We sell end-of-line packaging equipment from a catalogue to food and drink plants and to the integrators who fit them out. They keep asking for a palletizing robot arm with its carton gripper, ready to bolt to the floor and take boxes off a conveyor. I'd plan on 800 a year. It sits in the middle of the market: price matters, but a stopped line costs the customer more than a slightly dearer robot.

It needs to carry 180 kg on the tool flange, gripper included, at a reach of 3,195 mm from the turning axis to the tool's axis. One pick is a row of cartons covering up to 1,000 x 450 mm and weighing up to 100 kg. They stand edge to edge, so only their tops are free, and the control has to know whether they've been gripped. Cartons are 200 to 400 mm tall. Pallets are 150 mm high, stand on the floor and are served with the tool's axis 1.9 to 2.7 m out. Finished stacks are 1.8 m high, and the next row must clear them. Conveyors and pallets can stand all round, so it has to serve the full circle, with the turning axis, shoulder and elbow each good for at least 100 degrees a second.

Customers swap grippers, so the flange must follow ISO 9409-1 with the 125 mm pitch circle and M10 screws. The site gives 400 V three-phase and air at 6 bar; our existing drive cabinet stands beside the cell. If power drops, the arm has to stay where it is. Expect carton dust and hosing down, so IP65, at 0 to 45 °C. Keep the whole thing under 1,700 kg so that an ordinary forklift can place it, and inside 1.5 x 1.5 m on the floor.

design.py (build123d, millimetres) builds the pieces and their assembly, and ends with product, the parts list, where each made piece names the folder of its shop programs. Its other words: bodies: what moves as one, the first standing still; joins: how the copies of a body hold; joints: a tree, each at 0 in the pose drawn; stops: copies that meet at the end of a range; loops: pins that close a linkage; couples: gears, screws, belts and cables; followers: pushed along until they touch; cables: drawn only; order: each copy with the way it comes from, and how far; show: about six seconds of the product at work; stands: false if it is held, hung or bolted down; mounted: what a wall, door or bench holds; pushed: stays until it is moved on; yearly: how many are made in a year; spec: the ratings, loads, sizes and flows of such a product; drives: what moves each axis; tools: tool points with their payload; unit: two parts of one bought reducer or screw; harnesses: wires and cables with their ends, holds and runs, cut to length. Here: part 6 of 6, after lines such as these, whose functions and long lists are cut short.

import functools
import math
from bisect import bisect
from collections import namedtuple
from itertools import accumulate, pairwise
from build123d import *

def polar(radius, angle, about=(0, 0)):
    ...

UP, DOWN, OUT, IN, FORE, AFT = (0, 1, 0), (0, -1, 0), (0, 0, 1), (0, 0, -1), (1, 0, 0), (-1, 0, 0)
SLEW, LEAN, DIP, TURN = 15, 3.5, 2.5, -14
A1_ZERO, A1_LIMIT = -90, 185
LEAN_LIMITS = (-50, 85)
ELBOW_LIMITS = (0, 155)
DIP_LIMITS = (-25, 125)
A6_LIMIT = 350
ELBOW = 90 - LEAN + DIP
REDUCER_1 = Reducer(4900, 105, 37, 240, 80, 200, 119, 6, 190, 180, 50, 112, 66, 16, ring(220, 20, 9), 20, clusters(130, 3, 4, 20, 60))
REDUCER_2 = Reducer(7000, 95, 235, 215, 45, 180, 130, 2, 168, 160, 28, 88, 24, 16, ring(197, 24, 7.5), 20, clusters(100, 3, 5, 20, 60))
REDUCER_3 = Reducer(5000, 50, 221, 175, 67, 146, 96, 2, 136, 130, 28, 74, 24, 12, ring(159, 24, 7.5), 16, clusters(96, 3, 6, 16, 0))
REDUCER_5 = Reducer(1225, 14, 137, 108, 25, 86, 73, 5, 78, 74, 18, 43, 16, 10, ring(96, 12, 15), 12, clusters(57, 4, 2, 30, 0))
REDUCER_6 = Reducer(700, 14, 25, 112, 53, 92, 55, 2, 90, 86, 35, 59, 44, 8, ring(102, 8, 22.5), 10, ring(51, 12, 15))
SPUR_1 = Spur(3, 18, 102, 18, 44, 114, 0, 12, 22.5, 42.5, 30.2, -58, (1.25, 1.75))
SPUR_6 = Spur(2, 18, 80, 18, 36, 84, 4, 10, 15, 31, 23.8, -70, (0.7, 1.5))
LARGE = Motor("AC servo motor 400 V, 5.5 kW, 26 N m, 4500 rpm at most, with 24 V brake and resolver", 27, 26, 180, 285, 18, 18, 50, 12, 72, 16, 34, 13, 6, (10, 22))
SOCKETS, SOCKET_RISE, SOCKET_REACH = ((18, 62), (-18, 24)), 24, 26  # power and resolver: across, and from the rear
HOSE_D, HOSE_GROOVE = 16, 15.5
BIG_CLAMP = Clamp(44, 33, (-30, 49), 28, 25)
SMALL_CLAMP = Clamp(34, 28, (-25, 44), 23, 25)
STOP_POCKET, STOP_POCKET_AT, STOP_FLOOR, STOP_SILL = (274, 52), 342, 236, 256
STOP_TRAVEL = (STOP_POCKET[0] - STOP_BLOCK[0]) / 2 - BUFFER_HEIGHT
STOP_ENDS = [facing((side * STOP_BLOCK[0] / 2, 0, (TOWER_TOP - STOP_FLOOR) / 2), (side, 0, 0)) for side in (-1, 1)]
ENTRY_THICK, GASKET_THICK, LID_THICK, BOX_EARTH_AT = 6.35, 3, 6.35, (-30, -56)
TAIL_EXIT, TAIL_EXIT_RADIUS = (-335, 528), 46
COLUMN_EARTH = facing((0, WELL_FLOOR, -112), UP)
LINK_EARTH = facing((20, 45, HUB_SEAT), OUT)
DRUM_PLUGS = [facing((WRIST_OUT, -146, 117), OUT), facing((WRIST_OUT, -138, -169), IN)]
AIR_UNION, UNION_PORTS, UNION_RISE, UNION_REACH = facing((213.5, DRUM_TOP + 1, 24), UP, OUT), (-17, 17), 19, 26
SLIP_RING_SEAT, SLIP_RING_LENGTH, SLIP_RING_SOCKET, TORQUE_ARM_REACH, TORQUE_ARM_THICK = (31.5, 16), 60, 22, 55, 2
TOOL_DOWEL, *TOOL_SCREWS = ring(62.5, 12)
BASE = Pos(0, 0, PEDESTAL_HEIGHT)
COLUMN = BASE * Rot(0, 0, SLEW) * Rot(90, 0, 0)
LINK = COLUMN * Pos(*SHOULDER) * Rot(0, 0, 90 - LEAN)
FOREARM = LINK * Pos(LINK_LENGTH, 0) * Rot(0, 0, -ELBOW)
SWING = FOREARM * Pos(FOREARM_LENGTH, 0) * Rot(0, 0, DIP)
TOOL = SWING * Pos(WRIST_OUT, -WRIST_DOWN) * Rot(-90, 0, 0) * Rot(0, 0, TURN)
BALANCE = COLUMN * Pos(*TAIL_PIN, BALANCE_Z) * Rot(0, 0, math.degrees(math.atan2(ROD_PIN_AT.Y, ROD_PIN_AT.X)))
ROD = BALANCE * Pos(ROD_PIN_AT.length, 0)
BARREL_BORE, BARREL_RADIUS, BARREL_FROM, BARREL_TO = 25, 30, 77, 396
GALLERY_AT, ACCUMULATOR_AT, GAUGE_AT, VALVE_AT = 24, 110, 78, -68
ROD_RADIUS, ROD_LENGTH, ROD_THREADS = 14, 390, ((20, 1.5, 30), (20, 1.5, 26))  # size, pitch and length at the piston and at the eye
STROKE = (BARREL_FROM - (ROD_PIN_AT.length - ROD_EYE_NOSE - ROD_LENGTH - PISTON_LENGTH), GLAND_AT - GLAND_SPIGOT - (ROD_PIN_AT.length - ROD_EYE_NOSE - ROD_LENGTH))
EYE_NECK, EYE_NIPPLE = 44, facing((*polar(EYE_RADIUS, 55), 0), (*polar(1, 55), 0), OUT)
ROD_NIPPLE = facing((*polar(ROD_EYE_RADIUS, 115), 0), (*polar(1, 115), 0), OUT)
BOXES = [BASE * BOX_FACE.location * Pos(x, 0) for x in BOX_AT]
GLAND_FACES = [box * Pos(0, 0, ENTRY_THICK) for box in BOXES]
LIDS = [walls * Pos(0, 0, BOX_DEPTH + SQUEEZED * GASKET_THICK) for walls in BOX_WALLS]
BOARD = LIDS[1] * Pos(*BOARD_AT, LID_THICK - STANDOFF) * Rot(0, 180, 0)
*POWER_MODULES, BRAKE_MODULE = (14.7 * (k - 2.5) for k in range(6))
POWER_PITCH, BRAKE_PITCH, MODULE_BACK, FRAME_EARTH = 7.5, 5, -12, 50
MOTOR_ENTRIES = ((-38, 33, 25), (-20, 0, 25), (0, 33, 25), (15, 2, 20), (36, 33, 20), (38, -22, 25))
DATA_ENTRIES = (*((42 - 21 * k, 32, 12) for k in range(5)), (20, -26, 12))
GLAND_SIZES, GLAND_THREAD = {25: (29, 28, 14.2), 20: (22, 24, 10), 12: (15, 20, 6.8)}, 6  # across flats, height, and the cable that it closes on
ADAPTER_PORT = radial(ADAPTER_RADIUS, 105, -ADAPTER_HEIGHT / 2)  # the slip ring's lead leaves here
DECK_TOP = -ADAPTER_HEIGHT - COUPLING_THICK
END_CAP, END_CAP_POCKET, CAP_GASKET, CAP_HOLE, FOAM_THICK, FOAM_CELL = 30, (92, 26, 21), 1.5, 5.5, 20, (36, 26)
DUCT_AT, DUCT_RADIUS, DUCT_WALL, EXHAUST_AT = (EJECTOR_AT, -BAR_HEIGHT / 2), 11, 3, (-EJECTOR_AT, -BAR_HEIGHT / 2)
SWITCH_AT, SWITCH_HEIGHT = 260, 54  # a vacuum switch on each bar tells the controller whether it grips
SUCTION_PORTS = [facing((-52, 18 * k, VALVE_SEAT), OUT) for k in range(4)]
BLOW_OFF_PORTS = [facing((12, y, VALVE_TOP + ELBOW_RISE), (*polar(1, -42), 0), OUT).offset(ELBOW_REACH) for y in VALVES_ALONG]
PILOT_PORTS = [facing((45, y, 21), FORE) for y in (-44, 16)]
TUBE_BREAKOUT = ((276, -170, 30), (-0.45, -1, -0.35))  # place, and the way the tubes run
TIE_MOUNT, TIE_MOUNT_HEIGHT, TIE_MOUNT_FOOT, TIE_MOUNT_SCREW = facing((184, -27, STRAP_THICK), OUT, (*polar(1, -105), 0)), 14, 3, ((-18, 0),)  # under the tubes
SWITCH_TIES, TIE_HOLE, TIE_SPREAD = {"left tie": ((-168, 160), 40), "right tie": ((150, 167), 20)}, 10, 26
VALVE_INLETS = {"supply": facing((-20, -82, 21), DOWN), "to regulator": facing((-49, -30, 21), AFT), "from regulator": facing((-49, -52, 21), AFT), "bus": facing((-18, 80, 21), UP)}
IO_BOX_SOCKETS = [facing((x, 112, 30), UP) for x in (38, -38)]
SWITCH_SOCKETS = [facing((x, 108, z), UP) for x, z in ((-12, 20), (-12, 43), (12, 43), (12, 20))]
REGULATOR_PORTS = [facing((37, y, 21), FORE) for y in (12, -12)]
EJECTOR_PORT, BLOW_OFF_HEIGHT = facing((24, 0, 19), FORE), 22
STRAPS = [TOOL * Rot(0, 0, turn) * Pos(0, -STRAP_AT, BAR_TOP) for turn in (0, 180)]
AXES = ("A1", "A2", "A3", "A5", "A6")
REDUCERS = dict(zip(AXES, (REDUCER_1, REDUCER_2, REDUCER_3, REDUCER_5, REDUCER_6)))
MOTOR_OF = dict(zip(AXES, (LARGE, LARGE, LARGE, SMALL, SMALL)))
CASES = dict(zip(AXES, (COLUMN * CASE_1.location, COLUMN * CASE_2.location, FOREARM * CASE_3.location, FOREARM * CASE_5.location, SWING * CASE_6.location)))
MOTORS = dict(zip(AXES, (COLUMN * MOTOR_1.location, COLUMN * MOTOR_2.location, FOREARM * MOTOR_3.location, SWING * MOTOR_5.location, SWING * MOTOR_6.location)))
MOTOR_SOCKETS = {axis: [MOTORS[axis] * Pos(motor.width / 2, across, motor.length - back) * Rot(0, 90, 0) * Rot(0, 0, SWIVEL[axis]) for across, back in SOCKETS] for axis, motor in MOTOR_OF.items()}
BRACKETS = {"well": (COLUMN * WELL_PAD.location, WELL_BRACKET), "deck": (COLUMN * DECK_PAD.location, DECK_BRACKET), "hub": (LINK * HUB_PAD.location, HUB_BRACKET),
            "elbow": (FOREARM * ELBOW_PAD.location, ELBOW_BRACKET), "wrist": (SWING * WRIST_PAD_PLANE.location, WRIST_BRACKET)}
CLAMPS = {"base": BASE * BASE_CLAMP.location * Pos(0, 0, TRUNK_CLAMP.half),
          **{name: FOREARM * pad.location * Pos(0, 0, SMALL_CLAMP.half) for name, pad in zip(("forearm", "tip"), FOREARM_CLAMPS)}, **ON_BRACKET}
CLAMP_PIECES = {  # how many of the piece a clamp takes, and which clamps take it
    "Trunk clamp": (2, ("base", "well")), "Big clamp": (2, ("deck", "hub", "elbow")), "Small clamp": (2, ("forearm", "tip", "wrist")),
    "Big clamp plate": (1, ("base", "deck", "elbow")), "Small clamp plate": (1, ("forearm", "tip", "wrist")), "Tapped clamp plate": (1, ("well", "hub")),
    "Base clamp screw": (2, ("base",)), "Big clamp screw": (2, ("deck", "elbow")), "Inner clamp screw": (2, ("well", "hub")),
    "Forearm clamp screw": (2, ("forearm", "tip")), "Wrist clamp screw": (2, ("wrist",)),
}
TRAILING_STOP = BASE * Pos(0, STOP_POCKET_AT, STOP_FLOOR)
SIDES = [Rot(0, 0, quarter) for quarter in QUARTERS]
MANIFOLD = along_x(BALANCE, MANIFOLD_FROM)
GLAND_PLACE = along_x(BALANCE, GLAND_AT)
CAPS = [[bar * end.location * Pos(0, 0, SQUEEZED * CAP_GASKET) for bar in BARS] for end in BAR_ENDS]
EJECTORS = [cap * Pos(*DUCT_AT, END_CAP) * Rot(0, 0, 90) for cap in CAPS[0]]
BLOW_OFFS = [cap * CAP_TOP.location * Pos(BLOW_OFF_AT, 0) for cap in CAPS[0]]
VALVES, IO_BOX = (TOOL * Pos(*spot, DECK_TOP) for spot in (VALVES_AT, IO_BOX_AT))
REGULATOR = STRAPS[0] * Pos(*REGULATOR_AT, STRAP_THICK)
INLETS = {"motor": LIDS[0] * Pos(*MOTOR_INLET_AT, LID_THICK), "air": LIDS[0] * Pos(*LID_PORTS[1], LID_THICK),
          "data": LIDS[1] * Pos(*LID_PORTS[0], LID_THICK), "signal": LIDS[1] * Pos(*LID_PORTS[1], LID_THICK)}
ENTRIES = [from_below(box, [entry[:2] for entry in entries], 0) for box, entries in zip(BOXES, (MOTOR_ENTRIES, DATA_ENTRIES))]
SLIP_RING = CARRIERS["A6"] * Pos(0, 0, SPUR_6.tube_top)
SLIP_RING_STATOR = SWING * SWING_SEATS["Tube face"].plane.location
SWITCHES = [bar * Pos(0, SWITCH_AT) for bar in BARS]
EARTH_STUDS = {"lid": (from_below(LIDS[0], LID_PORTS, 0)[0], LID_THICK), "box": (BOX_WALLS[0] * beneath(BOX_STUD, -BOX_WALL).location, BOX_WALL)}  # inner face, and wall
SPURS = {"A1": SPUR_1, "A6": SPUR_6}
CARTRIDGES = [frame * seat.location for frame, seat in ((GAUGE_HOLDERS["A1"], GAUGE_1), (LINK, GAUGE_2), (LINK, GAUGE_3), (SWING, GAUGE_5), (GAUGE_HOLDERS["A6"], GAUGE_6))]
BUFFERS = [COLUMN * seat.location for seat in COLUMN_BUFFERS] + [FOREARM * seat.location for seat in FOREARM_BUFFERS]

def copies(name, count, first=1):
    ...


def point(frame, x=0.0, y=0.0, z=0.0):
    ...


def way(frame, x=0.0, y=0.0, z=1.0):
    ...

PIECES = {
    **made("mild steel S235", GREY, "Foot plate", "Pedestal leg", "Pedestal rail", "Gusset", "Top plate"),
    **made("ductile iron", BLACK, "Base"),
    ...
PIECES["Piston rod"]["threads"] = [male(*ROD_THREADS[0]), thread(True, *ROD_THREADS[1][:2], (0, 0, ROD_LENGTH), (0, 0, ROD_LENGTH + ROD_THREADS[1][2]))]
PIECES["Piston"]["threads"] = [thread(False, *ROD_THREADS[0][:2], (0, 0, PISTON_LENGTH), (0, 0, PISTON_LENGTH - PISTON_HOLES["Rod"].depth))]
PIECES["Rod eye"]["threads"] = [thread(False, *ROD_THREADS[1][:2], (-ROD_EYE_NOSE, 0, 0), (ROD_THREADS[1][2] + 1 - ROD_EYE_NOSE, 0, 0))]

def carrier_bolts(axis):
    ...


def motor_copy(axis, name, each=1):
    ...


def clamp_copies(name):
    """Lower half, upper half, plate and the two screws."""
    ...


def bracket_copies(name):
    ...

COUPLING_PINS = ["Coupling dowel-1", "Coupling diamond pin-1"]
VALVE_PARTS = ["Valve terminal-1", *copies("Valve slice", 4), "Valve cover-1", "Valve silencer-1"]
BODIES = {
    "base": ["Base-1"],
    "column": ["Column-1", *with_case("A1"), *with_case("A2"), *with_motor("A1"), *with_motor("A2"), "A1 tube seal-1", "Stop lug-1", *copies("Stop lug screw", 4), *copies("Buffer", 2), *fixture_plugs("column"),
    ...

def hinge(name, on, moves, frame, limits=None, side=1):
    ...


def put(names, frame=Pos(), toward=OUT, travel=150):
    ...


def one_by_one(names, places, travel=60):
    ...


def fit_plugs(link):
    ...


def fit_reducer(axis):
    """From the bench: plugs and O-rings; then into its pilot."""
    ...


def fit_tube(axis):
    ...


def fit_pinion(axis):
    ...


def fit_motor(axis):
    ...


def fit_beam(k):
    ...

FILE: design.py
def fit_bar(k):
    steps = [{"put": [f"Vacuum bar-{k}"]}, put(f"Cap gasket-{k}", TOOL, DOWN), put(f"Rear gasket-{k}", TOOL, UP), put(f"Front cap-{k}", TOOL, DOWN), put(f"Rear cap-{k}", TOOL, UP),
             put(copies("End cap screw", 4, 4 * k - 3), TOOL, DOWN), put([*copies("End cap screw", 4, 4 * k + 13), f"Silencer-{k}"], TOOL, UP),
             {"group": f"ejector {k}", "steps": [{"put": [f"Ejector-{k}"]}, {"put": [f"Ejector O-ring-{k}"], "in_place": "opened"}]}, put(f"@ejector {k}", TOOL, DOWN),
             put([f"Vacuum gauge-{k}", f"Blow-off fitting-{k}", f"Vacuum switch-{k}"]), put(f"Foam mat-{k}", toward=IN)]
    return [{"group": f"vacuum bar {k}", "steps": steps}, put(f"@vacuum bar {k}", toward=IN)]


def close_clamp(name):
    lower, upper, plate, *bolts = clamp_copies(name)
    if name in CLAMP_PIECES["Tapped clamp plate"][1]:
        lowered = [{"put": [copy], "path": [[off * v for v in way(CLAMPS[name])], [300 * v for v in way(BRACKETS[name][0])]]} for copy, off in ((lower, 2), (upper, 22), (plate, 2))]
        return [*lowered, put(bolts, CLAMPS[name], IN, 72)]
    return [put(names, CLAMPS[name], OUT, travel) for names, travel in ((lower, 60), (upper, 40), (plate, 20), (bolts, 72))]


def fit_bracket(name):
    angle, *bolts = bracket_copies(name)
    return [put(angle, BRACKETS[name][0], OUT, 400), put(bolts, BRACKETS[name][0], OUT, 400)]


GLANDS = ([*copies("Large cable gland", 3), *copies("Small cable gland", 2), "Hose gland-1"], [*copies("Resolver gland", 5), "Bus gland-1"])
ORDER = [
    {"put": copies("Foot plate", 4)},
    put(copies("Pedestal leg", 4)),
    *(put([f"Pedestal rail-{k}", f"Pedestal rail-{k + 4}"], side, FORE) for k, side in enumerate(SIDES, 1)),
    *(put(f"Gusset-{k + 4 * turn}", side, toward) for turn, toward in enumerate((FORE, UP)) for k, side in enumerate(SIDES, 1)),
    put(copies("Top plate", 4)), put(copies("Base nut", 8), toward=IN),
    put(copies("Anchor stud", 12)), put(copies("Anchor washer", 12)), put(copies("Anchor nut", 12)),
    put(["Round pin-1", "Flat pin-1"]),
    put("Base-1"), put(copies("Base washer", 8)), put(copies("Base bolt", 8)),
    put([*copies("Blanking screw", 2), "Bonding screw-1", "Base dowel-1"]), put("Base grommet-1", toward=IN, travel=300),
    *(step for name, glands, box in zip(("Motor", "Data"), GLANDS, BOXES) for step in (
        {"group": f"{name} glands", "steps": [{"put": [f"{name} gland plate-1"]}, *(put(gland, box, IN, 40) for gland in glands)]}, put(f"@{name} glands", box))),
    put(copies("Earth screw", 2), BOXES[0]),
    {"group": "column", "steps": [
        {"put": ["Column-1"]}, *fit_plugs("column"), put("A1 tube seal-1", travel=500), *fit_reducer("A1"),
        put("Stop lug-1", toward=IN), put(copies("Stop lug screw", 4), toward=IN), *fit_tube("A1"), put("Oil plug-2", travel=500), *one_by_one(copies("Buffer", 2), BUFFERS, 20)]},
    put("@column"), put(carrier_bolts("A1"), toward=IN, travel=300),
    {"group": "trailing stop", "steps": [{"put": ["Trailing stop-1"]}, *one_by_one(copies("Stop buffer", 2), [TRAILING_STOP * face.location for face in STOP_ENDS], 20)]},
    put("@trailing stop"), put("Stop cover-1"), put(copies("Stop cover screw", 4)),
    *fit_reducer("A2"),
    {"group": "link arm", "steps": [{"put": ["Link arm-1"]}, put(copies("Link dowel", 2), LINK, IN)]},
    put("@link arm", LINK, OUT, 400), put(carrier_bolts("A2"), LINK, OUT, 400),
    {"group": "forearm", "steps": [
        {"put": ["Forearm-1"]}, *fit_plugs("forearm"), *fit_reducer("A3"), *fit_reducer("A5"), put(copies("Oil plug", 2, 7), FOREARM),
        *one_by_one(copies("Buffer", 2, 3), BUFFERS[2:], 20)]},
    put("@forearm", FOREARM, IN, 300), put(carrier_bolts("A3"), LINK),
    {"group": "wrist", "steps": [
        {"put": ["Swing frame-1"]}, *fit_plugs("swing frame"), put("A6 tube seal-1"), *fit_reducer("A6"), *fit_tube("A6"),
        {"group": "tool flange", "steps": [{"put": ["Tool flange-1"]}, put("Flange dowel-1"), put("Tool dowel-1", toward=IN)]}, put("@tool flange", toward=IN), put(carrier_bolts("A6"), toward=IN),
        put("A6 gauge holder-1", toward=IN), put(copies("A6 holder screw", 2), toward=IN), put(["Slip ring rotor-1", "Slip ring stator-1"]), put("Torque arm screw-1"),
        *one_by_one(copies("Oil plug", 2, 9), [SWING * seat.location for seat in DRUM_PLUGS]), put("Air union-1"), put("Wrist dowel-1", SWING)]},
    put("@wrist", SWING, IN, 300), put(carrier_bolts("A5"), SWING, IN),
    put("Bonding screw-2", travel=400), put("Bonding screw-3", LINK, OUT, 400), *(step for name in BRACKETS for step in fit_bracket(name)),
    put("A1 gauge holder-1", travel=40), put(copies("A1 holder screw", 2), travel=50), *one_by_one(copies("Zeroing cartridge", 5), CARTRIDGES, 30),
    *(step for axis in SPURS for step in fit_pinion(axis)),
    *(step for axis in AXES for step in fit_motor(axis)),
    *(close_clamp(name)[0] for name in CLAMPS),
    *(step for name in CLAMPS for step in close_clamp(name)[1:]),
    put("Cable tray-1", toward=IN, travel=300), put(copies("Tray screw", 4), toward=IN),
    {"group": "counterbalance", "steps": [
        {"put": ["Tail eye-1"]}, put("Barrel-1", BALANCE, FORE), put("Manifold-1", BALANCE, FORE),
        put(["Tail bearing-1", "Tail bearing inner-1"], BALANCE), put("Tail spacer-1", BALANCE), put("Tail spacer-2", BALANCE, IN), put("Grease nipple-1", BALANCE * EYE_NIPPLE.location),
        {"group": "piston rod", "steps": [{"put": ["Piston rod-1"]}, put("Piston-1", BALANCE, AFT), {"put": ["Piston seal-1", *copies("Piston guide", 2)], "in_place": "opened"}]},
        put("@piston rod", BALANCE, FORE, 400),
        {"group": "gland", "steps": [{"put": ["Gland-1"]}, {"put": ["Gland O-ring-1", "Rod seal-1", "Rod wiper-1", "Rod guide-1"], "in_place": "opened"}]},
        put("@gland", BALANCE, FORE, 200), put(copies("Gland screw", 6), BALANCE, FORE), put("Rod boot-1", BALANCE, FORE), put("Boot clamp-1", BALANCE, FORE),
        put("Rod eye-1", BALANCE, FORE), put(["Rod bearing-1", "Rod bearing inner-1"], BALANCE), put("Rod shim-1", BALANCE), put("Rod shim-2", BALANCE, IN),
        put("Flush nipple-1", ROD * ROD_NIPPLE.location, OUT, 20),
        put("Gallery plug-1", BALANCE, UP), put("Bursting disc-1", BALANCE, DOWN), put(["Pressure gauge-1", "Filling valve-1"], BALANCE),
        *({"put": [f"Accumulator-{k}"], "path": [[20 * v for v in way(BALANCE, *AFT)], [200 * v for v in way(BALANCE)]]} for k in (1, 2))]},
    {"put": ["@counterbalance"], "path": [[110 * v for v in way(BALANCE, *AFT)], [500 * v for v in way(BALANCE, 0, 1, 1)]]},
    {"group": "rod pin", "steps": [{"put": ["Rod pin-1"]}, put("Pin keeper-1", LINK), put("Rod pin screw-1", LINK)]},
    put("Tail pin-1", BALANCE, OUT, 300), put("@rod pin", LINK, OUT, 300), put(["Tail pin screw-1", "Keeper screw-1"], BALANCE, OUT, 300),
    put("Tail cap-1", BALANCE), put(copies("Tail cap screw", 4), BALANCE),
    {"group": "motor box", "steps": [{"put": ["Motor box-1"]}, put("Earth stud-2", EARTH_STUDS["box"][0], IN), put("Earth nut-2", EARTH_STUDS["box"][0], OUT, 20)]},
    put(copies("Lid gasket", 2, 3), BOXES[0]), put("@motor box", BOXES[0]), put("Data box-1", BOXES[1]), put(copies("Lid gasket", 2), BOXES[0]),
    {"group": "motor lid", "steps": [
        {"put": ["Motor lid-1"]}, put("Earth stud-1", LIDS[0]), put("Earth nut-1", LIDS[0], IN),
        put(["Motor connector-1", "Air bulkhead-1"], LIDS[0]), put(copies("Connector screw", 4), LIDS[0]), put("Air bulkhead nut-1", LIDS[0], IN)]},
    put("@motor lid", LIDS[0]),
    {"group": "data lid", "steps": [
        {"put": ["Data lid-1"]}, put(["Data connector-1", "Signal connector-1"], LIDS[1]), put(["Data connector nut-1", "Signal connector nut-1"], LIDS[1], IN),
        put(copies("Standoff", 6), LIDS[1]), put("Resolver board-1", BOARD), put(copies("Board screw", 6), BOARD)]},
    put("@data lid", LIDS[1]), put(copies("Box screw", 8), LIDS[0]),
    put("Gripper adapter-1", toward=IN), put("Bus gland-2", TOOL * ADAPTER_PORT.location, OUT, 30),
    put("Coupling plate-1", toward=IN), put(copies("Tool screw", len(TOOL_SCREWS)), toward=IN),
    {"group": "gripper", "steps": [
        {"put": ["Gripper plate-1"]}, put(["Terminal box-1", *COUPLING_PINS]), put(VALVE_PARTS), put(copies("Unit screw", 4)),
        *(step for k in (1, 2) for step in fit_beam(k)), *(step for k in range(1, 5) for step in fit_bar(k)), put(copies("Bar screw", 8), travel=75),
        put(copies("Gripper strap", 2)), put([*copies("Strap screw", 8), *copies("Eye post", 2)]), put(copies("Eye bolt", 2)), put(["Regulator-1", "Tie mount-1"]), put(copies("Unit screw", 3, 5))]},
    put("@gripper", toward=IN), put(copies("Coupling screw", 4), travel=40),
]

JOINS = [
    *([f"Pedestal leg-{k}", other, "weld"] for k in range(1, 5)
      for other in (f"Foot plate-{k}", f"Top plate-{k}", f"Gusset-{k}", f"Gusset-{k + 4}", *(f"Pedestal rail-{rail + level}" for rail in (k, k % 4 + 1) for level in (0, 4)))),  # MAG fillet welds
    *([f"Foot plate-{k}", f"Gusset-{k + turn}", "weld"] for k in range(1, 5) for turn in (0, 4)),
    *([f"Top plate-{k}", f"Pedestal rail-{rail + 4}", "weld"] for k in range(1, 5) for rail in (k, k % 4 + 1)),
    *([f"Base nut-{k}", f"Top plate-{(k + 1) // 2}", "weld"] for k in range(1, 9)),
    ["Round pin-1", "Top plate-1", "press"], ["Flat pin-1", "Top plate-2", "press"],
    # The round dowel is m6 in H7, a light drive fit, and is drawn at its nominal size
    ["Base dowel-1", "Base-1", "press"], ["Link dowel-1", "Link arm-1", "press"], ["Link dowel-2", "Link arm-1", "press"], ["Wrist dowel-1", "Swing frame-1", "press"],
    ["Tool dowel-1", "Tool flange-1", "press"], ["Flange dowel-1", "Tool flange-1", "press"], *([dowel, "Gripper plate-1", "press"] for dowel in COUPLING_PINS),
    *([f"{axis} pinion bearing inner-1", f"{axis} pinion-1", "press"] for axis in SPURS),
    # Studs and standoffs are clinched, and the sheet's metal flows under their heads
    ["Earth stud-1", "Motor lid-1", "press"], ["Earth stud-2", "Motor box-1", "press"], *([copy, "Data lid-1", "press"] for copy in copies("Standoff", 6)),
    ["Base grommet-1", "Base-1", "glue"],
    ["A1 tube seal-1", "Column-1", "press"], ["A6 tube seal-1", "Swing frame-1", "press"],
    ["Barrel-1", "Tail eye-1", "weld"], ["Barrel-1", "Manifold-1", "weld"], ["Rod boot-1", "Gland-1", "press"], ["Boot clamp-1", "Rod boot-1", "clamp"],
    *([f"{end} bearing-1", f"{end} eye-1", "press"] for end in ("Tail", "Rod")), ["Slip ring rotor-1", "A6 cable tube-1", "press"],
    *([f"Beam cap-{k + end}", f"Gripper beam-{k}", "press"] for k in (1, 2) for end in (0, 2)),
    *([f"Foam mat-{k}", f"Vacuum bar-{k}", "glue"] for k in range(1, 5)),
]

# ---- Wiring. The cabinet, with its fuses, servo amplifiers, brake outputs and two-channel stop circuit, stands apart and is left out.
# The motor cables are rated for 90 C: with all five motors at their rated current the bundle gives off 19 W a metre and warms by some 30 K.
# Rail or signal                      Source, through               Cable                    Load
# 3 x 400 V, 18 A (54 A peak) each    amplifiers, motor connector   4x4 + 2x1, screened      A1, A2 and A3 motors
# 3 x 400 V, 7.5 A (22 A peak) each   amplifiers, motor connector   4x1.5 + 2x0.75, screened A5 and A6 motors
# 24 V, 1.1 A or 0.7 A each           brake outputs, the same       the pair in that cable   five brakes; a stop cuts torque and these outputs
# 24 V, 0.3 A, and RS-422             cabinet, data connector       six wires to J1          resolver board, which makes 5 V and 3.3 V
# 8 kHz excitation, sine, cosine      resolver board, J2 to J6      8x0.25, screened pairs   five resolvers and Pt1000 winding sensors
# 24 V, 0.5 A, and fieldbus           signal connector, slip ring   4x0.5, screened          terminal box, which drives the valves and reads four vacuum switches
# Air, 6 bar                          air bulkhead                  16 and 12 mm hose        valve terminal, four ejectors, four blow-offs
# Protective earth                    motor connector               motor cables; 4 mm2      each motor and its casting; base, box and lid; column to link arm
# Every screen is earthed all round at both ends: in its EMC gland at the base, and in the shell of its metal plug.
BUS_NETS = ("TOOL_24V", "BUS_H", "TOOL_0V", "BUS_L")
DATA_NETS = ("24V_IN", "GND", "TX_P", "TX_N", "RX_P", "RX_N")
STRIPPED_AT = 16
PAIR_COLOURS = ("white", "brown", "green", "yellow", "grey", "pink", "blue", "red")


def resolver_nets(axis):
    return ("EXC", "GND", f"{axis}_SIN", f"{axis}_SIN_LO", f"{axis}_COS", f"{axis}_COS_LO", f"{axis}_TEMP", "GND")


def led(frame, *spots):
    return [[round(v) for v in point(frame, *spot)] for spot in spots]


def gland_hold(gland, place, d):
    return {"by": gland, "at": point(place, z=GLAND_SIZES[d][1] / 2), "along": way(place)}


def stripped(gland):
    """Where a cable's jacket and screen end, just inside its gland."""
    return {"by": "strip", "at": point(gland, z=-STRIPPED_AT), "along": way(gland, *IN)}


def end(on, by, frame, spot=(0, 0, 0), out=OUT, **more):
    return {"on": on, "by": by, "at": point(frame, *spot), "out": way(frame, *out), **more}


def motor_plug(axis, which, by):
    return end(motor_copy(axis, "socket", 2)[which], by, MOTOR_SOCKETS[axis][which], (SOCKET_REACH, 0, SOCKET_RISE), FORE, keyed="by lead length and label")


def clamp_holds():
    """The cables' groove of each clamp, and the hose's groove of those that have one."""
    grooves = [(name, name, 0) for name in CLAMPS]
    grooves += [(f"{name} hose", name, clamp.hose_at) for piece, clamp in (("Big clamp", BIG_CLAMP), ("Small clamp", SMALL_CLAMP)) for name in CLAMP_PIECES[piece][1]]
    return {hold: {"by": clamp_copies(name)[1], "at": point(CLAMPS[name], 0, y), "along": way(CLAMPS[name], *FORE)} for hold, name, y in grooves}


def motor_cores(axis):
    """Net, section, colour, current and contact of the motor connector, in the order of the motor's pins."""
    power, amps, pair, brake = (4, 18, 1, 1.1) if MOTOR_OF[axis] is LARGE else (1.5, 7.5, 0.75, 0.7)
    return ((f"{axis}_U", power, "black", amps, "inlet.1"), (f"{axis}_V", power, "brown", amps, "inlet.2"), ("PE", power, "green-yellow", 0, "inlet.4"),
            (f"{axis}_BRAKE+", pair, "red", brake, "brake.1"), (f"{axis}_BRAKE-", pair, "white", brake, "brake.2"), (f"{axis}_W", power, "grey", amps, "inlet.3"))


def motor_cable(axis):
    cores = motor_cores(axis)
    return {"kind": f"4x{cores[0][1]}+2x{cores[3][1]} screened robot cable", "from": f"{axis} power strip", "to": f"{axis} power",
            "cores": [[net, str(pin), str(pin), f"{colour} {size} mm2", load] for pin, (net, size, colour, load, _) in enumerate(cores, 1)]}


def resolver_cable(axis):
    return {"kind": "8x0.25 screened robot cable", "from": f"{axis} resolver strip", "to": f"{axis} resolver",
            "cores": [[net, str(pin), str(pin), colour, 0.05] for pin, (net, colour) in enumerate(zip(resolver_nets(axis), PAIR_COLOURS), 1)]}


def bared_cores(axis):
    return [*([net, f"{axis} power strip.{pin}", f"{axis} {contact}", f"{size} mm2 {colour}", load] for pin, (net, size, colour, load, contact) in enumerate(motor_cores(axis), 1)),
            *([net, f"{axis} resolver strip.{pin}", f"{axis} channel.{pin}", f"0.25 mm2 {colour}", 0.05] for pin, (net, colour) in enumerate(zip(resolver_nets(axis), PAIR_COLOURS), 1))]


def bus_cable(start, finish, *nets):
    return {"kind": "4x0.5 screened robot cable", "from": start, "to": finish,
            "cores": [[net, str(pin), str(pin), colour, load] for pin, (net, colour, load) in enumerate(zip(nets, ("brown", "white", "blue", "black"), (0.5, 0.05, 0.5, 0.05)), 1)]}

def earth_wire(name, terminal, lug_end, length, *via):
    """From an earth terminal of the motor connector."""
    return {"name": f"Earth of the {name}", "after": "Lid gasket-1", "ends": {"inlet": end("Motor connector-1", "ferrule", INLETS["motor"], (*terminal, MODULE_BACK), IN), "stud": lug_end},
            "runs": [["inlet", length, *led(BOXES[0], *via), "stud"]], "wires": [["PE", "inlet.1", "stud.1", "4 mm2 green-yellow"]]}


def air_line(name, colour, d, start, finish, *via):
    return {"name": name, "ends": {"in": start, "out": finish}, "runs": [["in", *via, "out"]], "cables": [{"kind": f"{colour} PU hose", "d": d, "from": "in", "to": "out"}]}


def coiled(frame, centres, radius):
    """Points along a spiral hose that lies on the centres."""
    path, (wide, closed) = Edge.make_spline([Vector(centre) for centre in centres]), (8 * turns for turns in COIL_TURNS)
    shares = [COIL_OPEN * k / wide for k in range(wide)] + [COIL_OPEN + (1 - COIL_OPEN) * k / closed for k in range(closed + 1)]
    rings = [Plane(path @ share, x_dir=(path % share).cross(Vector(OUT)), z_dir=path % share) for share in shares]
    return led(frame, *(plane.from_local_coords(polar(radius, 225 + 45 * k)) for k, plane in enumerate(rings)))


def bar_tubes():
    """From the valve terminal to the vacuum bars, bundled and tied to the front strap: blue drives an ejector, red blows the cartons off."""
    ends, runs, tubes = {}, [{"via": ["breakout", 223, *led(TOOL, (240, -240, 8)), "tie"], "cover": "white ties"}], []
    arches = [[(-46, 18 * k, 92 + 3 * k), (6, 18 * k - 8, 128 + 3 * k), (72 + 3 * k, 14 * k - 42, 118 + 3 * k), (72 + 3 * k, -100, 82)] for k in range(4)]
    fans = [[(54 + 6 * k, -85, 76 - 2 * k)] for k in range(4)]
    for (name, colour, valves, ports, ways, places), lengths in zip((
            ("Ejector", "blue", VALVE_PARTS[:1] * 4, SUCTION_PORTS, arches, [place * EJECTOR_PORT.location for place in EJECTORS]),
            ("Blow-off fitting", "red", copies("Valve slice", 4), BLOW_OFF_PORTS, fans, [place * Pos(0, 0, BLOW_OFF_HEIGHT) for place in BLOW_OFFS])), TUBE_LENGTHS):
        for k, (unit, port, spots, place, (rear, front)) in enumerate(zip(valves, ports, ways, places, lengths), 1):
            valve, bar = f"{colour} valve {k}", f"{colour} bar {k}"
            ends |= {valve: end(unit, "fitting", VALVES * port.location), bar: end(f"{name}-{k}", "fitting", place)}
            runs += [[valve, rear, *led(VALVES, *spots), "breakout"], ["tie", front, bar]]
            tubes.append({"kind": f"{colour} PU hose", "d": 10, "from": valve, "to": bar})
    holds = {"breakout": {"at": point(TOOL, *TUBE_BREAKOUT[0]), "along": way(TOOL, *TUBE_BREAKOUT[1])},
             "tie": {"tie": "Tie mount-1", "at": point(STRAPS[0] * TIE_MOUNT.location, z=TIE_MOUNT_HEIGHT + 18), "along": way(STRAPS[0] * TIE_MOUNT.location, *FORE)}}
    return {"name": "Bar tubes", "ends": ends, "holds": holds, "runs": runs, "cables": tubes}


def switch_leads():
    """The nearest switch has a short lead of its own; the other three are tied to the plate."""
    def harness(name, bars, runs, **more):
        ends = {f"input {k}": end("Terminal box-1", "M8 3", IO_BOX * SWITCH_SOCKETS[k - 1].location, keyed="by lead length and label") for k in bars}
        ends |= {f"switch {k}": end(f"Vacuum switch-{k}", "M8 3", SWITCHES[k - 1], (0, 0, SWITCH_HEIGHT), exit=way(TOOL, -(k > 1), -1, 0), keyed="by lead length and label") for k in bars}
        return {"name": name, "ends": ends, "runs": runs, **more, "cables": [
            {"kind": "3x0.25 cable", "from": f"input {k}", "to": f"switch {k}",
             "cores": [[net, pin, pin, colour, 0.03] for net, pin, colour in zip(("TOOL_24V", f"GRIP_{k}", "TOOL_0V"), "123", ("brown", "black", "blue"))]} for k in bars]}

    ties = {name: {"tie": "Gripper plate-1", "at": point(TOOL, *spot, DECK_TOP + 5), "along": way(TOOL, *polar(1, angle), 0)} for name, (spot, angle) in SWITCH_TIES.items()}
    return [harness("Near switch", [1], [["input 1", 215, "switch 1"]]),
            harness("Far switches", [2, 3, 4], [["input 2", 150, "left tie"], ["input 3", 130, "left tie"], ["input 4", 124, "left tie"],
                                               ["left tie", 152, "switch 2"], ["left tie", 260, "switch 3"], ["left tie", 345, "right tie", 130, "switch 4"]], holds=ties)]


COIL = ((-88, -225, 105), (-138, -282, 110), (-185, -365, 104), (-205, -455, 76), (-155, -508, 50), (-60, -488, 36), (40, -490, 14))
COIL_TURNS, COIL_OPEN = (10, 13), 0.68  # turns that are drawn open and turns that lie closed; the share of the length that the first take
TUBE_LENGTHS = (((300, 528), (320, 418), (340, 350), (362, 344)), ((112, 496), (140, 386), (168, 322), (196, 312)))
HARNESS_STEP = clamp_copies("wrist")[0]
# Each cable that enters a box: its gland, the gland's place and thread, and its length from there to the base clamp
ENTERING = dict(zip([*(f"{axis} {kind}" for kind in ("power", "resolver") for axis in AXES), "bus"],
                    zip(GLANDS[0][:5] + GLANDS[1], ENTRIES[0][:5] + ENTRIES[1], [d for *_, d in MOTOR_ENTRIES[:5] + DATA_ENTRIES], (260, 250, 235, 225, 215, 225, 215, 215, 200, 200, 220))))
ARM_HARNESS = {
    "name": "Arm", "after": HARNESS_STEP,
    "ends": {
        **{f"{axis} inlet": end("Motor connector-1", "ferrule", INLETS["motor"], (x, 0, MODULE_BACK), IN, row=way(INLETS["motor"], *UP), pitch=POWER_PITCH) for axis, x in zip(AXES, POWER_MODULES)},
        **{f"{axis} brake": end("Motor connector-1", "ferrule", INLETS["motor"], (BRAKE_MODULE, BRAKE_PITCH * (k - 2.5), MODULE_BACK), IN, row=way(INLETS["motor"], *FORE), pitch=BRAKE_PITCH)
           for k, axis in enumerate(AXES)},
        **{f"{name} strip": stripped(place) for name, (_, place, _, _) in ENTERING.items()},
        **{f"{axis} channel": {"board": "Resolver board-1", "ref": f"J{k}", "keyed": "by lead length and label", "fitted_in_place": True} for k, axis in enumerate(AXES, 2)},
        **{f"{axis} power": motor_plug(axis, 0, "M23 6") for axis in AXES},
        **{f"{axis} resolver": motor_plug(axis, 1, "M23 8") for axis in AXES},
        "bus inlet": end("Signal connector-1", "solder", INLETS["signal"], (0, 0, -14), IN, pitch=2.5),
        "slip ring": end("Slip ring stator-1", "M12 4", SLIP_RING_STATOR, (0, 0, SLIP_RING_SOCKET), exit=way(SLIP_RING_STATOR, -1, -0.3, 0), keyed="A-coded pins"),
        "column earth": end("Bonding screw-2", "ring M8", COLUMN * COLUMN_EARTH.location, out=AFT),
        "link earth": end("Bonding screw-3", "ring M8", LINK * LINK_EARTH.location, out=AFT),
        "air inlet": end("Air bulkhead-1", "fitting", INLETS["air"], (0, 0, -26), IN),
        "air union": end("Air union-1", "fitting", SWING * AIR_UNION.location, (UNION_REACH, UNION_PORTS[0], UNION_RISE), FORE),
    },
    "holds": {
        **clamp_holds(),
        **{f"{name} gland": gland_hold(*entry[:3]) for name, entry in ENTERING.items()},
    },
    "runs": [
        *([f"{axis} inlet", 140, f"{axis} power strip"] for axis in AXES),
        *([f"{axis} brake", 160, f"{axis} power strip"] for axis in AXES),
        *([f"{axis} channel", 130, f"{axis} resolver strip"] for axis in AXES),
        ["bus inlet", 145, "bus strip"],
        *([f"{name} strip", STRIPPED_AT + GLAND_SIZES[d][1] / 2, f"{name} gland", length, "base"] for name, (_, _, d, length) in ENTERING.items()),
        {"via": ["base", 1340, *led(BASE, (-150, 30, 100), (-135, -115, 60), (20, -170, 42), (160, -85, 42), (160, 65, 55), (55, 85, 110), (8, 12, 200), (0, 0, 300), (0, 0, 420)), "well"], "cover": "sleeve"},
        ["well", 300, *led(COLUMN, (0, 620, -35), (-40, 665, -105)), "A1 power"],
        ["well", 300, *led(COLUMN, (5, 640, -30), (-20, 700, -100)), "A1 resolver"],
        ["well", 490, *led(COLUMN, (15, 605, -70), (45, 605, -175), (125, 580, -255)), "A2 power"],
        ["well", 580, *led(COLUMN, (10, 615, -70), (32, 612, -180), (120, 580, -290)), "A2 resolver"],
        {"via": ["well", 1165, *led(COLUMN, (-20, 610, -45), (-80, 625, -115), (-190, 605, -125), (-295, 565, -85), (-338, 530, 20), (*TAIL_EXIT, 150), (-315, 500, 290), (-210, 480, 385)),
                 "deck", 745, *led(COLUMN, (110, 470, 400), (300, 480, 385), (430, 570, 330)),
                 "hub", 1795, *led(LINK, (300, -50, 305), (700, 0, 320), (1050, 0, 285), (1200, 0, 262), (1290, -15, 305)), *led(FOREARM, (85, 30, 395), (190, 125, 385)),
                 "elbow"], "cover": "conduit 34"},
        ["elbow", 474, *led(FOREARM, (215, 178, 125), (175, 186, 20), (132, 170, -80)), "A3 power"],
        ["elbow", 502, *led(FOREARM, (226, 176, 125), (190, 180, 20), (140, 175, -110)), "A3 resolver"],
        {"via": ["elbow", 380, *led(FOREARM, (305, 125, 148), (400, 55, 148)), "forearm", 585, *led(FOREARM, (780, -2, 200)), "tip", 410, *led(FOREARM, (1230, -35, 255), (1345, -55, 240)),
                 "wrist"], "cover": "conduit 26"},
        ["wrist", 450, *led(SWING, (160, -45, 0), (175, 30, -120), (155, 72, -185)), "A5 power"],
        ["wrist", 500, *led(SWING, (152, -45, 0), (160, 20, -130), (135, 70, -225)), "A5 resolver"],
        ["wrist", 290, *led(SWING, (168, -70, 10), (188, -55, -60)), "A6 power"],
        ["wrist", 350, *led(SWING, (164, -62, 0), (175, -40, -95)), "A6 resolver"],
        ["wrist", 205, *led(SWING, (178, -48, 72)), "slip ring"],
        ["well", 300, *led(COLUMN, (-10, 570, -45), (-45, 520, -110)), "column earth"],
        ["hub", 285, *led(LINK, (-25, -60, 280), (-50, 20, 225)), "link earth"],
        ["air inlet", 385, *led(ENTRIES[0][5], (0, 0, -14), (0, 0, 36)), *led(BASE, (20, 270, 120)), "base"],
        {"via": ["well", 1235, *led(COLUMN, (10, 640, -30), (-30, 712, -85), (-120, 732, -105), (-230, 712, -102), (-312, 660, -55), (-342, 592, 30), (-335, 560, 150), (-325, 550, 310), (-225, 515, 392)),
                 "deck hose", 680, *led(COLUMN, (110, 505, 405), (290, 505, 410), (425, 580, 362)),
                 "hub hose", 1825, *led(LINK, (300, -45, 340), (700, 30, 340), (1050, 35, 290), (1200, 35, 270), (1285, 25, 320)), *led(FOREARM, (60, 55, 405), (165, 150, 385)),
                 "elbow hose", 400, *led(FOREARM, (250, 185, 165), (325, 145, 135), (410, 80, 148)), "forearm hose", 585, *led(FOREARM, (780, 24, 200)),
                 "tip hose", 435, *led(FOREARM, (1235, -8, 262), (1360, -35, 255)), "wrist hose", 105, "air union"], "cover": "white ties"},
    ],
    "cables": [*map(motor_cable, AXES), *map(resolver_cable, AXES), bus_cable("bus strip", "slip ring", *BUS_NETS), {"kind": "blue PU hose", "d": HOSE_D, "from": "air inlet", "to": "air union"}],
    "wires": [*(wire for axis in AXES for wire in bared_cores(axis)), ["PE", "column earth.1", "link earth.1", "4 mm2 flex green-yellow"],
              *([net, f"bus strip.{pin}", f"bus inlet.{pin}", f"0.5 mm2 {colour}", load] for net, pin, _, colour, load in bus_cable("", "", *BUS_NETS)["cores"])],
}
HARNESSES = [
    ARM_HARNESS,
    {"name": "Data", "after": "Board screw-1",
     "ends": {"inlet": end("Data connector-1", "solder", INLETS["data"], (0, 0, -14), IN, pitch=2.5), "board": {"board": "Resolver board-1", "ref": "J1"}},
     "runs": [{"via": ["inlet", 80, "board"], "cover": "twisted"}],
     "wires": [[net, f"inlet.{pin}", f"board.{pin}", f"AWG24 {colour}", 0.3 if pin < 3 else 0.05] for pin, (net, colour) in enumerate(zip(DATA_NETS, PAIR_COLOURS), 1)]},
    earth_wire("base", (FRAME_EARTH, -10), end("Earth screw-1", "ring M8", GLAND_FACES[0] * Pos(*BOX_EARTH_AT), out=FORE), 180, (30, -10, 65), (8, -52, 32)),
    earth_wire("lid", (-FRAME_EARTH, -10), end("Earth stud-1", "ring M5", EARTH_STUDS["lid"][0], out=AFT), 120, (-54, 2, 85), (-62, -36, 93)),
    earth_wire("box", (-FRAME_EARTH, 10), end("Earth stud-2", "ring M5", EARTH_STUDS["box"][0], out=FORE), 140, (-56, 40, 81), (-66, 14, 73)),
    {"name": "Gripper lead",
     "ends": {"slip ring": end("Slip ring rotor-1", "lead", SLIP_RING, (*polar(-16, 105), -SLIP_RING_LENGTH), IN),
              "box": end("Terminal box-1", "M12 4", IO_BOX * IO_BOX_SOCKETS[0].location, keyed="A-coded pins", fitted_in_place=True)},
     "holds": {"gland": gland_hold("Bus gland-2", TOOL * ADAPTER_PORT.location, 12)},
     "runs": [["slip ring", 210, *led(TOOL, (3, -11, 25), (-6, 22, -10)), "gland", 280, *led(TOOL, (-56, 152, -5), (-130, 182, 4), (-204, 148, 2)), "box"]], "cables": [bus_cable("slip ring", "box", *BUS_NETS)]},
    *switch_leads(),
    {"name": "Valves",
     "ends": {"box": end("Terminal box-1", "M12 4", IO_BOX * IO_BOX_SOCKETS[1].location, keyed="A-coded sockets"), "valves": end("Valve terminal-1", "M12 4", VALVES * VALVE_INLETS["bus"].location, keyed="A-coded pins")},
     "runs": [["box", 610, *led(TOOL, (-250, 168, -8), (0, 160, -26), (170, 160, -20)), "valves"]], "cables": [bus_cable("box", "valves", "TOOL_24V", "VALVE_24V", "TOOL_0V", "IO_LINK")]},
    bar_tubes(),
    *(air_line(f"Tube {name}", "grey", 10, end("Valve terminal-1", "fitting", VALVES * VALVE_INLETS[name].location), end("Regulator-1", "fitting", REGULATOR * port.location),
               length, *led(TOOL, (x, -175, -18), (x - 170, port.origin.Y - 290, -36))) for name, port, x, length in zip(("to regulator", "from regulator"), REGULATOR_PORTS, (85, 108), (510, 515))),
    air_line("Pilot air", "blue", 8, *(end("Valve terminal-1", "fitting", VALVES * port.location) for port in PILOT_PORTS), 145, *led(VALVES, (102, -14, 34))),
]
SPIRAL_HOSE = {"d": 12, "finish": "red plastic", "through": [
    ["swing frame", point(SWING * AIR_UNION.location, UNION_REACH, UNION_PORTS[1], UNION_RISE), way(SWING * AIR_UNION.location, *FORE)],
    *(["swing frame", spot] for spot in led(TOOL, (-14, -140, 178), (-12, -215, 165))),
    *(["flange", spot] for spot in coiled(TOOL, COIL, 45) + led(TOOL, (100, -440, -5), (140, -340, -20), (182, -210, -18))),
    ["flange", point(VALVES * VALVE_INLETS["supply"].location), way(VALVES * VALVE_INLETS["supply"].location, *IN)]]}

EFFICIENCY = 0.85
RATIOS = {axis: unit.ratio for axis, unit in REDUCERS.items()} | {"A1": REDUCER_1.ratio * SPUR_1.wheel / SPUR_1.pinion, "A6": REDUCER_6.ratio * SPUR_6.wheel / SPUR_6.pinion}
PEAKS_AND_SPEEDS = {"A1": (11000, 124), "A2": (14000, 115), "A3": (11000, 112), "A5": (2000, 217), "A6": (1600, 242)}


def level(slew, lean, dip, turn):
    return {"A1": slew - SLEW, "A2": lean - LEAN, "A3": dip - lean - DIP + LEAN, "A5": DIP - dip, "A6": turn - TURN}


product = {
    "name": "Five-axis palletizing robot, 180 kg, 3195 mm, with pedestal and vacuum gripper",
    "yearly": 800,
    "pieces": PIECES,
    "bodies": BODIES,
    "joins": JOINS,
    "joints": [
        hinge("A1", "base", "column", CASES["A1"], (A1_ZERO - SLEW - A1_LIMIT, A1_ZERO - SLEW + A1_LIMIT)),
        hinge("A2", "column", "link arm", CASES["A2"], (limit - LEAN for limit in LEAN_LIMITS)),
        hinge("A3", "link arm", "forearm", CASES["A3"], (limit - ELBOW for limit in ELBOW_LIMITS)),
        hinge("A5", "forearm", "swing frame", CASES["A5"], (DIP - limit for limit in DIP_LIMITS[::-1]), -1),
        hinge("A6", "swing frame", "flange", CASES["A6"], (-A6_LIMIT - TURN, A6_LIMIT - TURN)),
        *(hinge(f"{axis} rotor", on, f"{axis} rotor", MOTORS[axis]) for axis, on in zip(AXES, ("column", "column", "forearm", "swing frame", "swing frame"))),
        hinge("A1 centre gear", "column", "A1 centre gear", CASES["A1"]),
        hinge("A6 centre gear", "swing frame", "A6 centre gear", CASES["A6"]),
        {"name": "trailing stop", "type": "slide", "on": "base", "moves": "trailing stop", "at": point(BASE, 0, STOP_POCKET_AT, STOP_SILL), "axis": FORE, "range": [-STOP_TRAVEL, STOP_TRAVEL]},
        hinge("counterbalance swing", "column", "cylinder", BALANCE, (-18, 11)),
        {"name": "counterbalance stroke", "type": "slide", "on": "cylinder", "moves": "piston rod", "at": point(GLAND_PLACE), "axis": way(GLAND_PLACE), "range": STROKE},
    ],
    "stops": [*({"joint": "trailing stop", "at": side * STOP_TRAVEL, "between": [f"Stop buffer-{k}", "Base-1"]} for k, side in enumerate((-1, 1), 1)),
              {"joint": "counterbalance stroke", "at": STROKE[0], "between": ["Piston-1", "Tail eye-1"]},
              {"joint": "counterbalance stroke", "at": STROKE[1], "between": ["Piston-1", "Gland-1"]}],
    "loops": [{"between": ["piston rod", "link arm"], "at": point(ROD), "axis": way(ROD)}],
    "followers": [{"joint": "trailing stop", "between": ["Trailing stop-1", "Stop lug-1"], "pushed": True}],
    "couples": [
        {"follows": "A1 centre gear", "drive": "A1", "ratio": REDUCER_1.ratio, "between": ["A1 centre gear-1", "A1 crank-1"], "unit": True},
        {"follows": "A1 rotor", "drive": "A1 centre gear", "ratio": -SPUR_1.wheel / SPUR_1.pinion, "between": ["A1 pinion-1", "A1 centre gear-1"]},
        {"follows": "A2 rotor", "drive": "A2", "ratio": REDUCER_2.ratio, "between": ["A2 input gear-1", "A2 crank-1"], "unit": True},
        {"follows": "A3 rotor", "drive": "A3", "ratio": -REDUCER_3.ratio, "between": ["A3 input gear-1", "A3 crank-1"], "unit": True},
        {"follows": "A5 rotor", "drive": "A5", "ratio": REDUCER_5.ratio, "between": ["A5 input gear-1", "A5 crank-1"], "unit": True},
        {"follows": "A6 centre gear", "drive": "A6", "ratio": -REDUCER_6.ratio, "between": ["A6 centre gear-1", "A6 crank-1"], "unit": True},
        {"follows": "A6 rotor", "drive": "A6 centre gear", "ratio": -SPUR_6.wheel / SPUR_6.pinion, "between": ["A6 pinion-1", "A6 centre gear-1"]},
    ],
    # With 180 kg at full reach A3 holds 3,740 N m and A5 590; A2 needs 9,640, of which the counterbalance gives 6,700 and the drive 2,940.
    "drives": [{"joint": axis, "by": motor_copy(axis, "stator") + motor_copy(axis, "rotor"),
                "rated": min(round(MOTOR_OF[axis].torque * RATIOS[axis] * EFFICIENCY), REDUCERS[axis].rating), "peak": peak, "speed": speed, "brake": True}
               for axis, (peak, speed) in PEAKS_AND_SPEEDS.items()],
    "tools": [{"on": "Tool flange-1", "at": point(TOOL), "payload_kg": 180}],  # the 180 kg include the gripper that is drawn, so the cartons weigh 120 kg at most
    "harnesses": HARNESSES,
    "cables": [SPIRAL_HOSE],
    "order": ORDER,
    "show": [{"move": level(*pose), "seconds": seconds} for pose, seconds in (
        ((-35, 10, 25, 35), 1.0), ((-35, 42, 72, 35), 1.0), ((-35, 12, 30, 35), 0.8), ((25, 18, 28, 65), 1.0), ((25, 36, 56, 65), 0.8), ((15, 0, 10, -14), 0.8),
        ((-175, 10, 25, 175), 2.0), ((SLEW, LEAN, DIP, TURN), 2.0))],
    "stands": False,
    "mounted": copies("Anchor stud", 12) + copies("Foot plate", 4),
    "spec": {"grams": 1468000, "ip": 65, "volts": 400, "mates": [["Tool flange-1", "PCD 125"]], "loads": [{"in": "Barrel-1", "bar": 345}],
             "flows": [{"of": "oil", "bar": 345, "in": point(MANIFOLD, 0, ACCUMULATOR_AT, GALLERY_AT), "out": point(MANIFOLD, 0, (ROD_RADIUS + BARREL_BORE) / 2, GALLERY_AT), "bore": 8},
                       {"of": "air", "bar": 0.1, "in": point(EJECTORS[0], z=-105), "out": point(CAPS[1][0], *EXHAUST_AT, END_CAP + 25), "bore": 12}]},
}
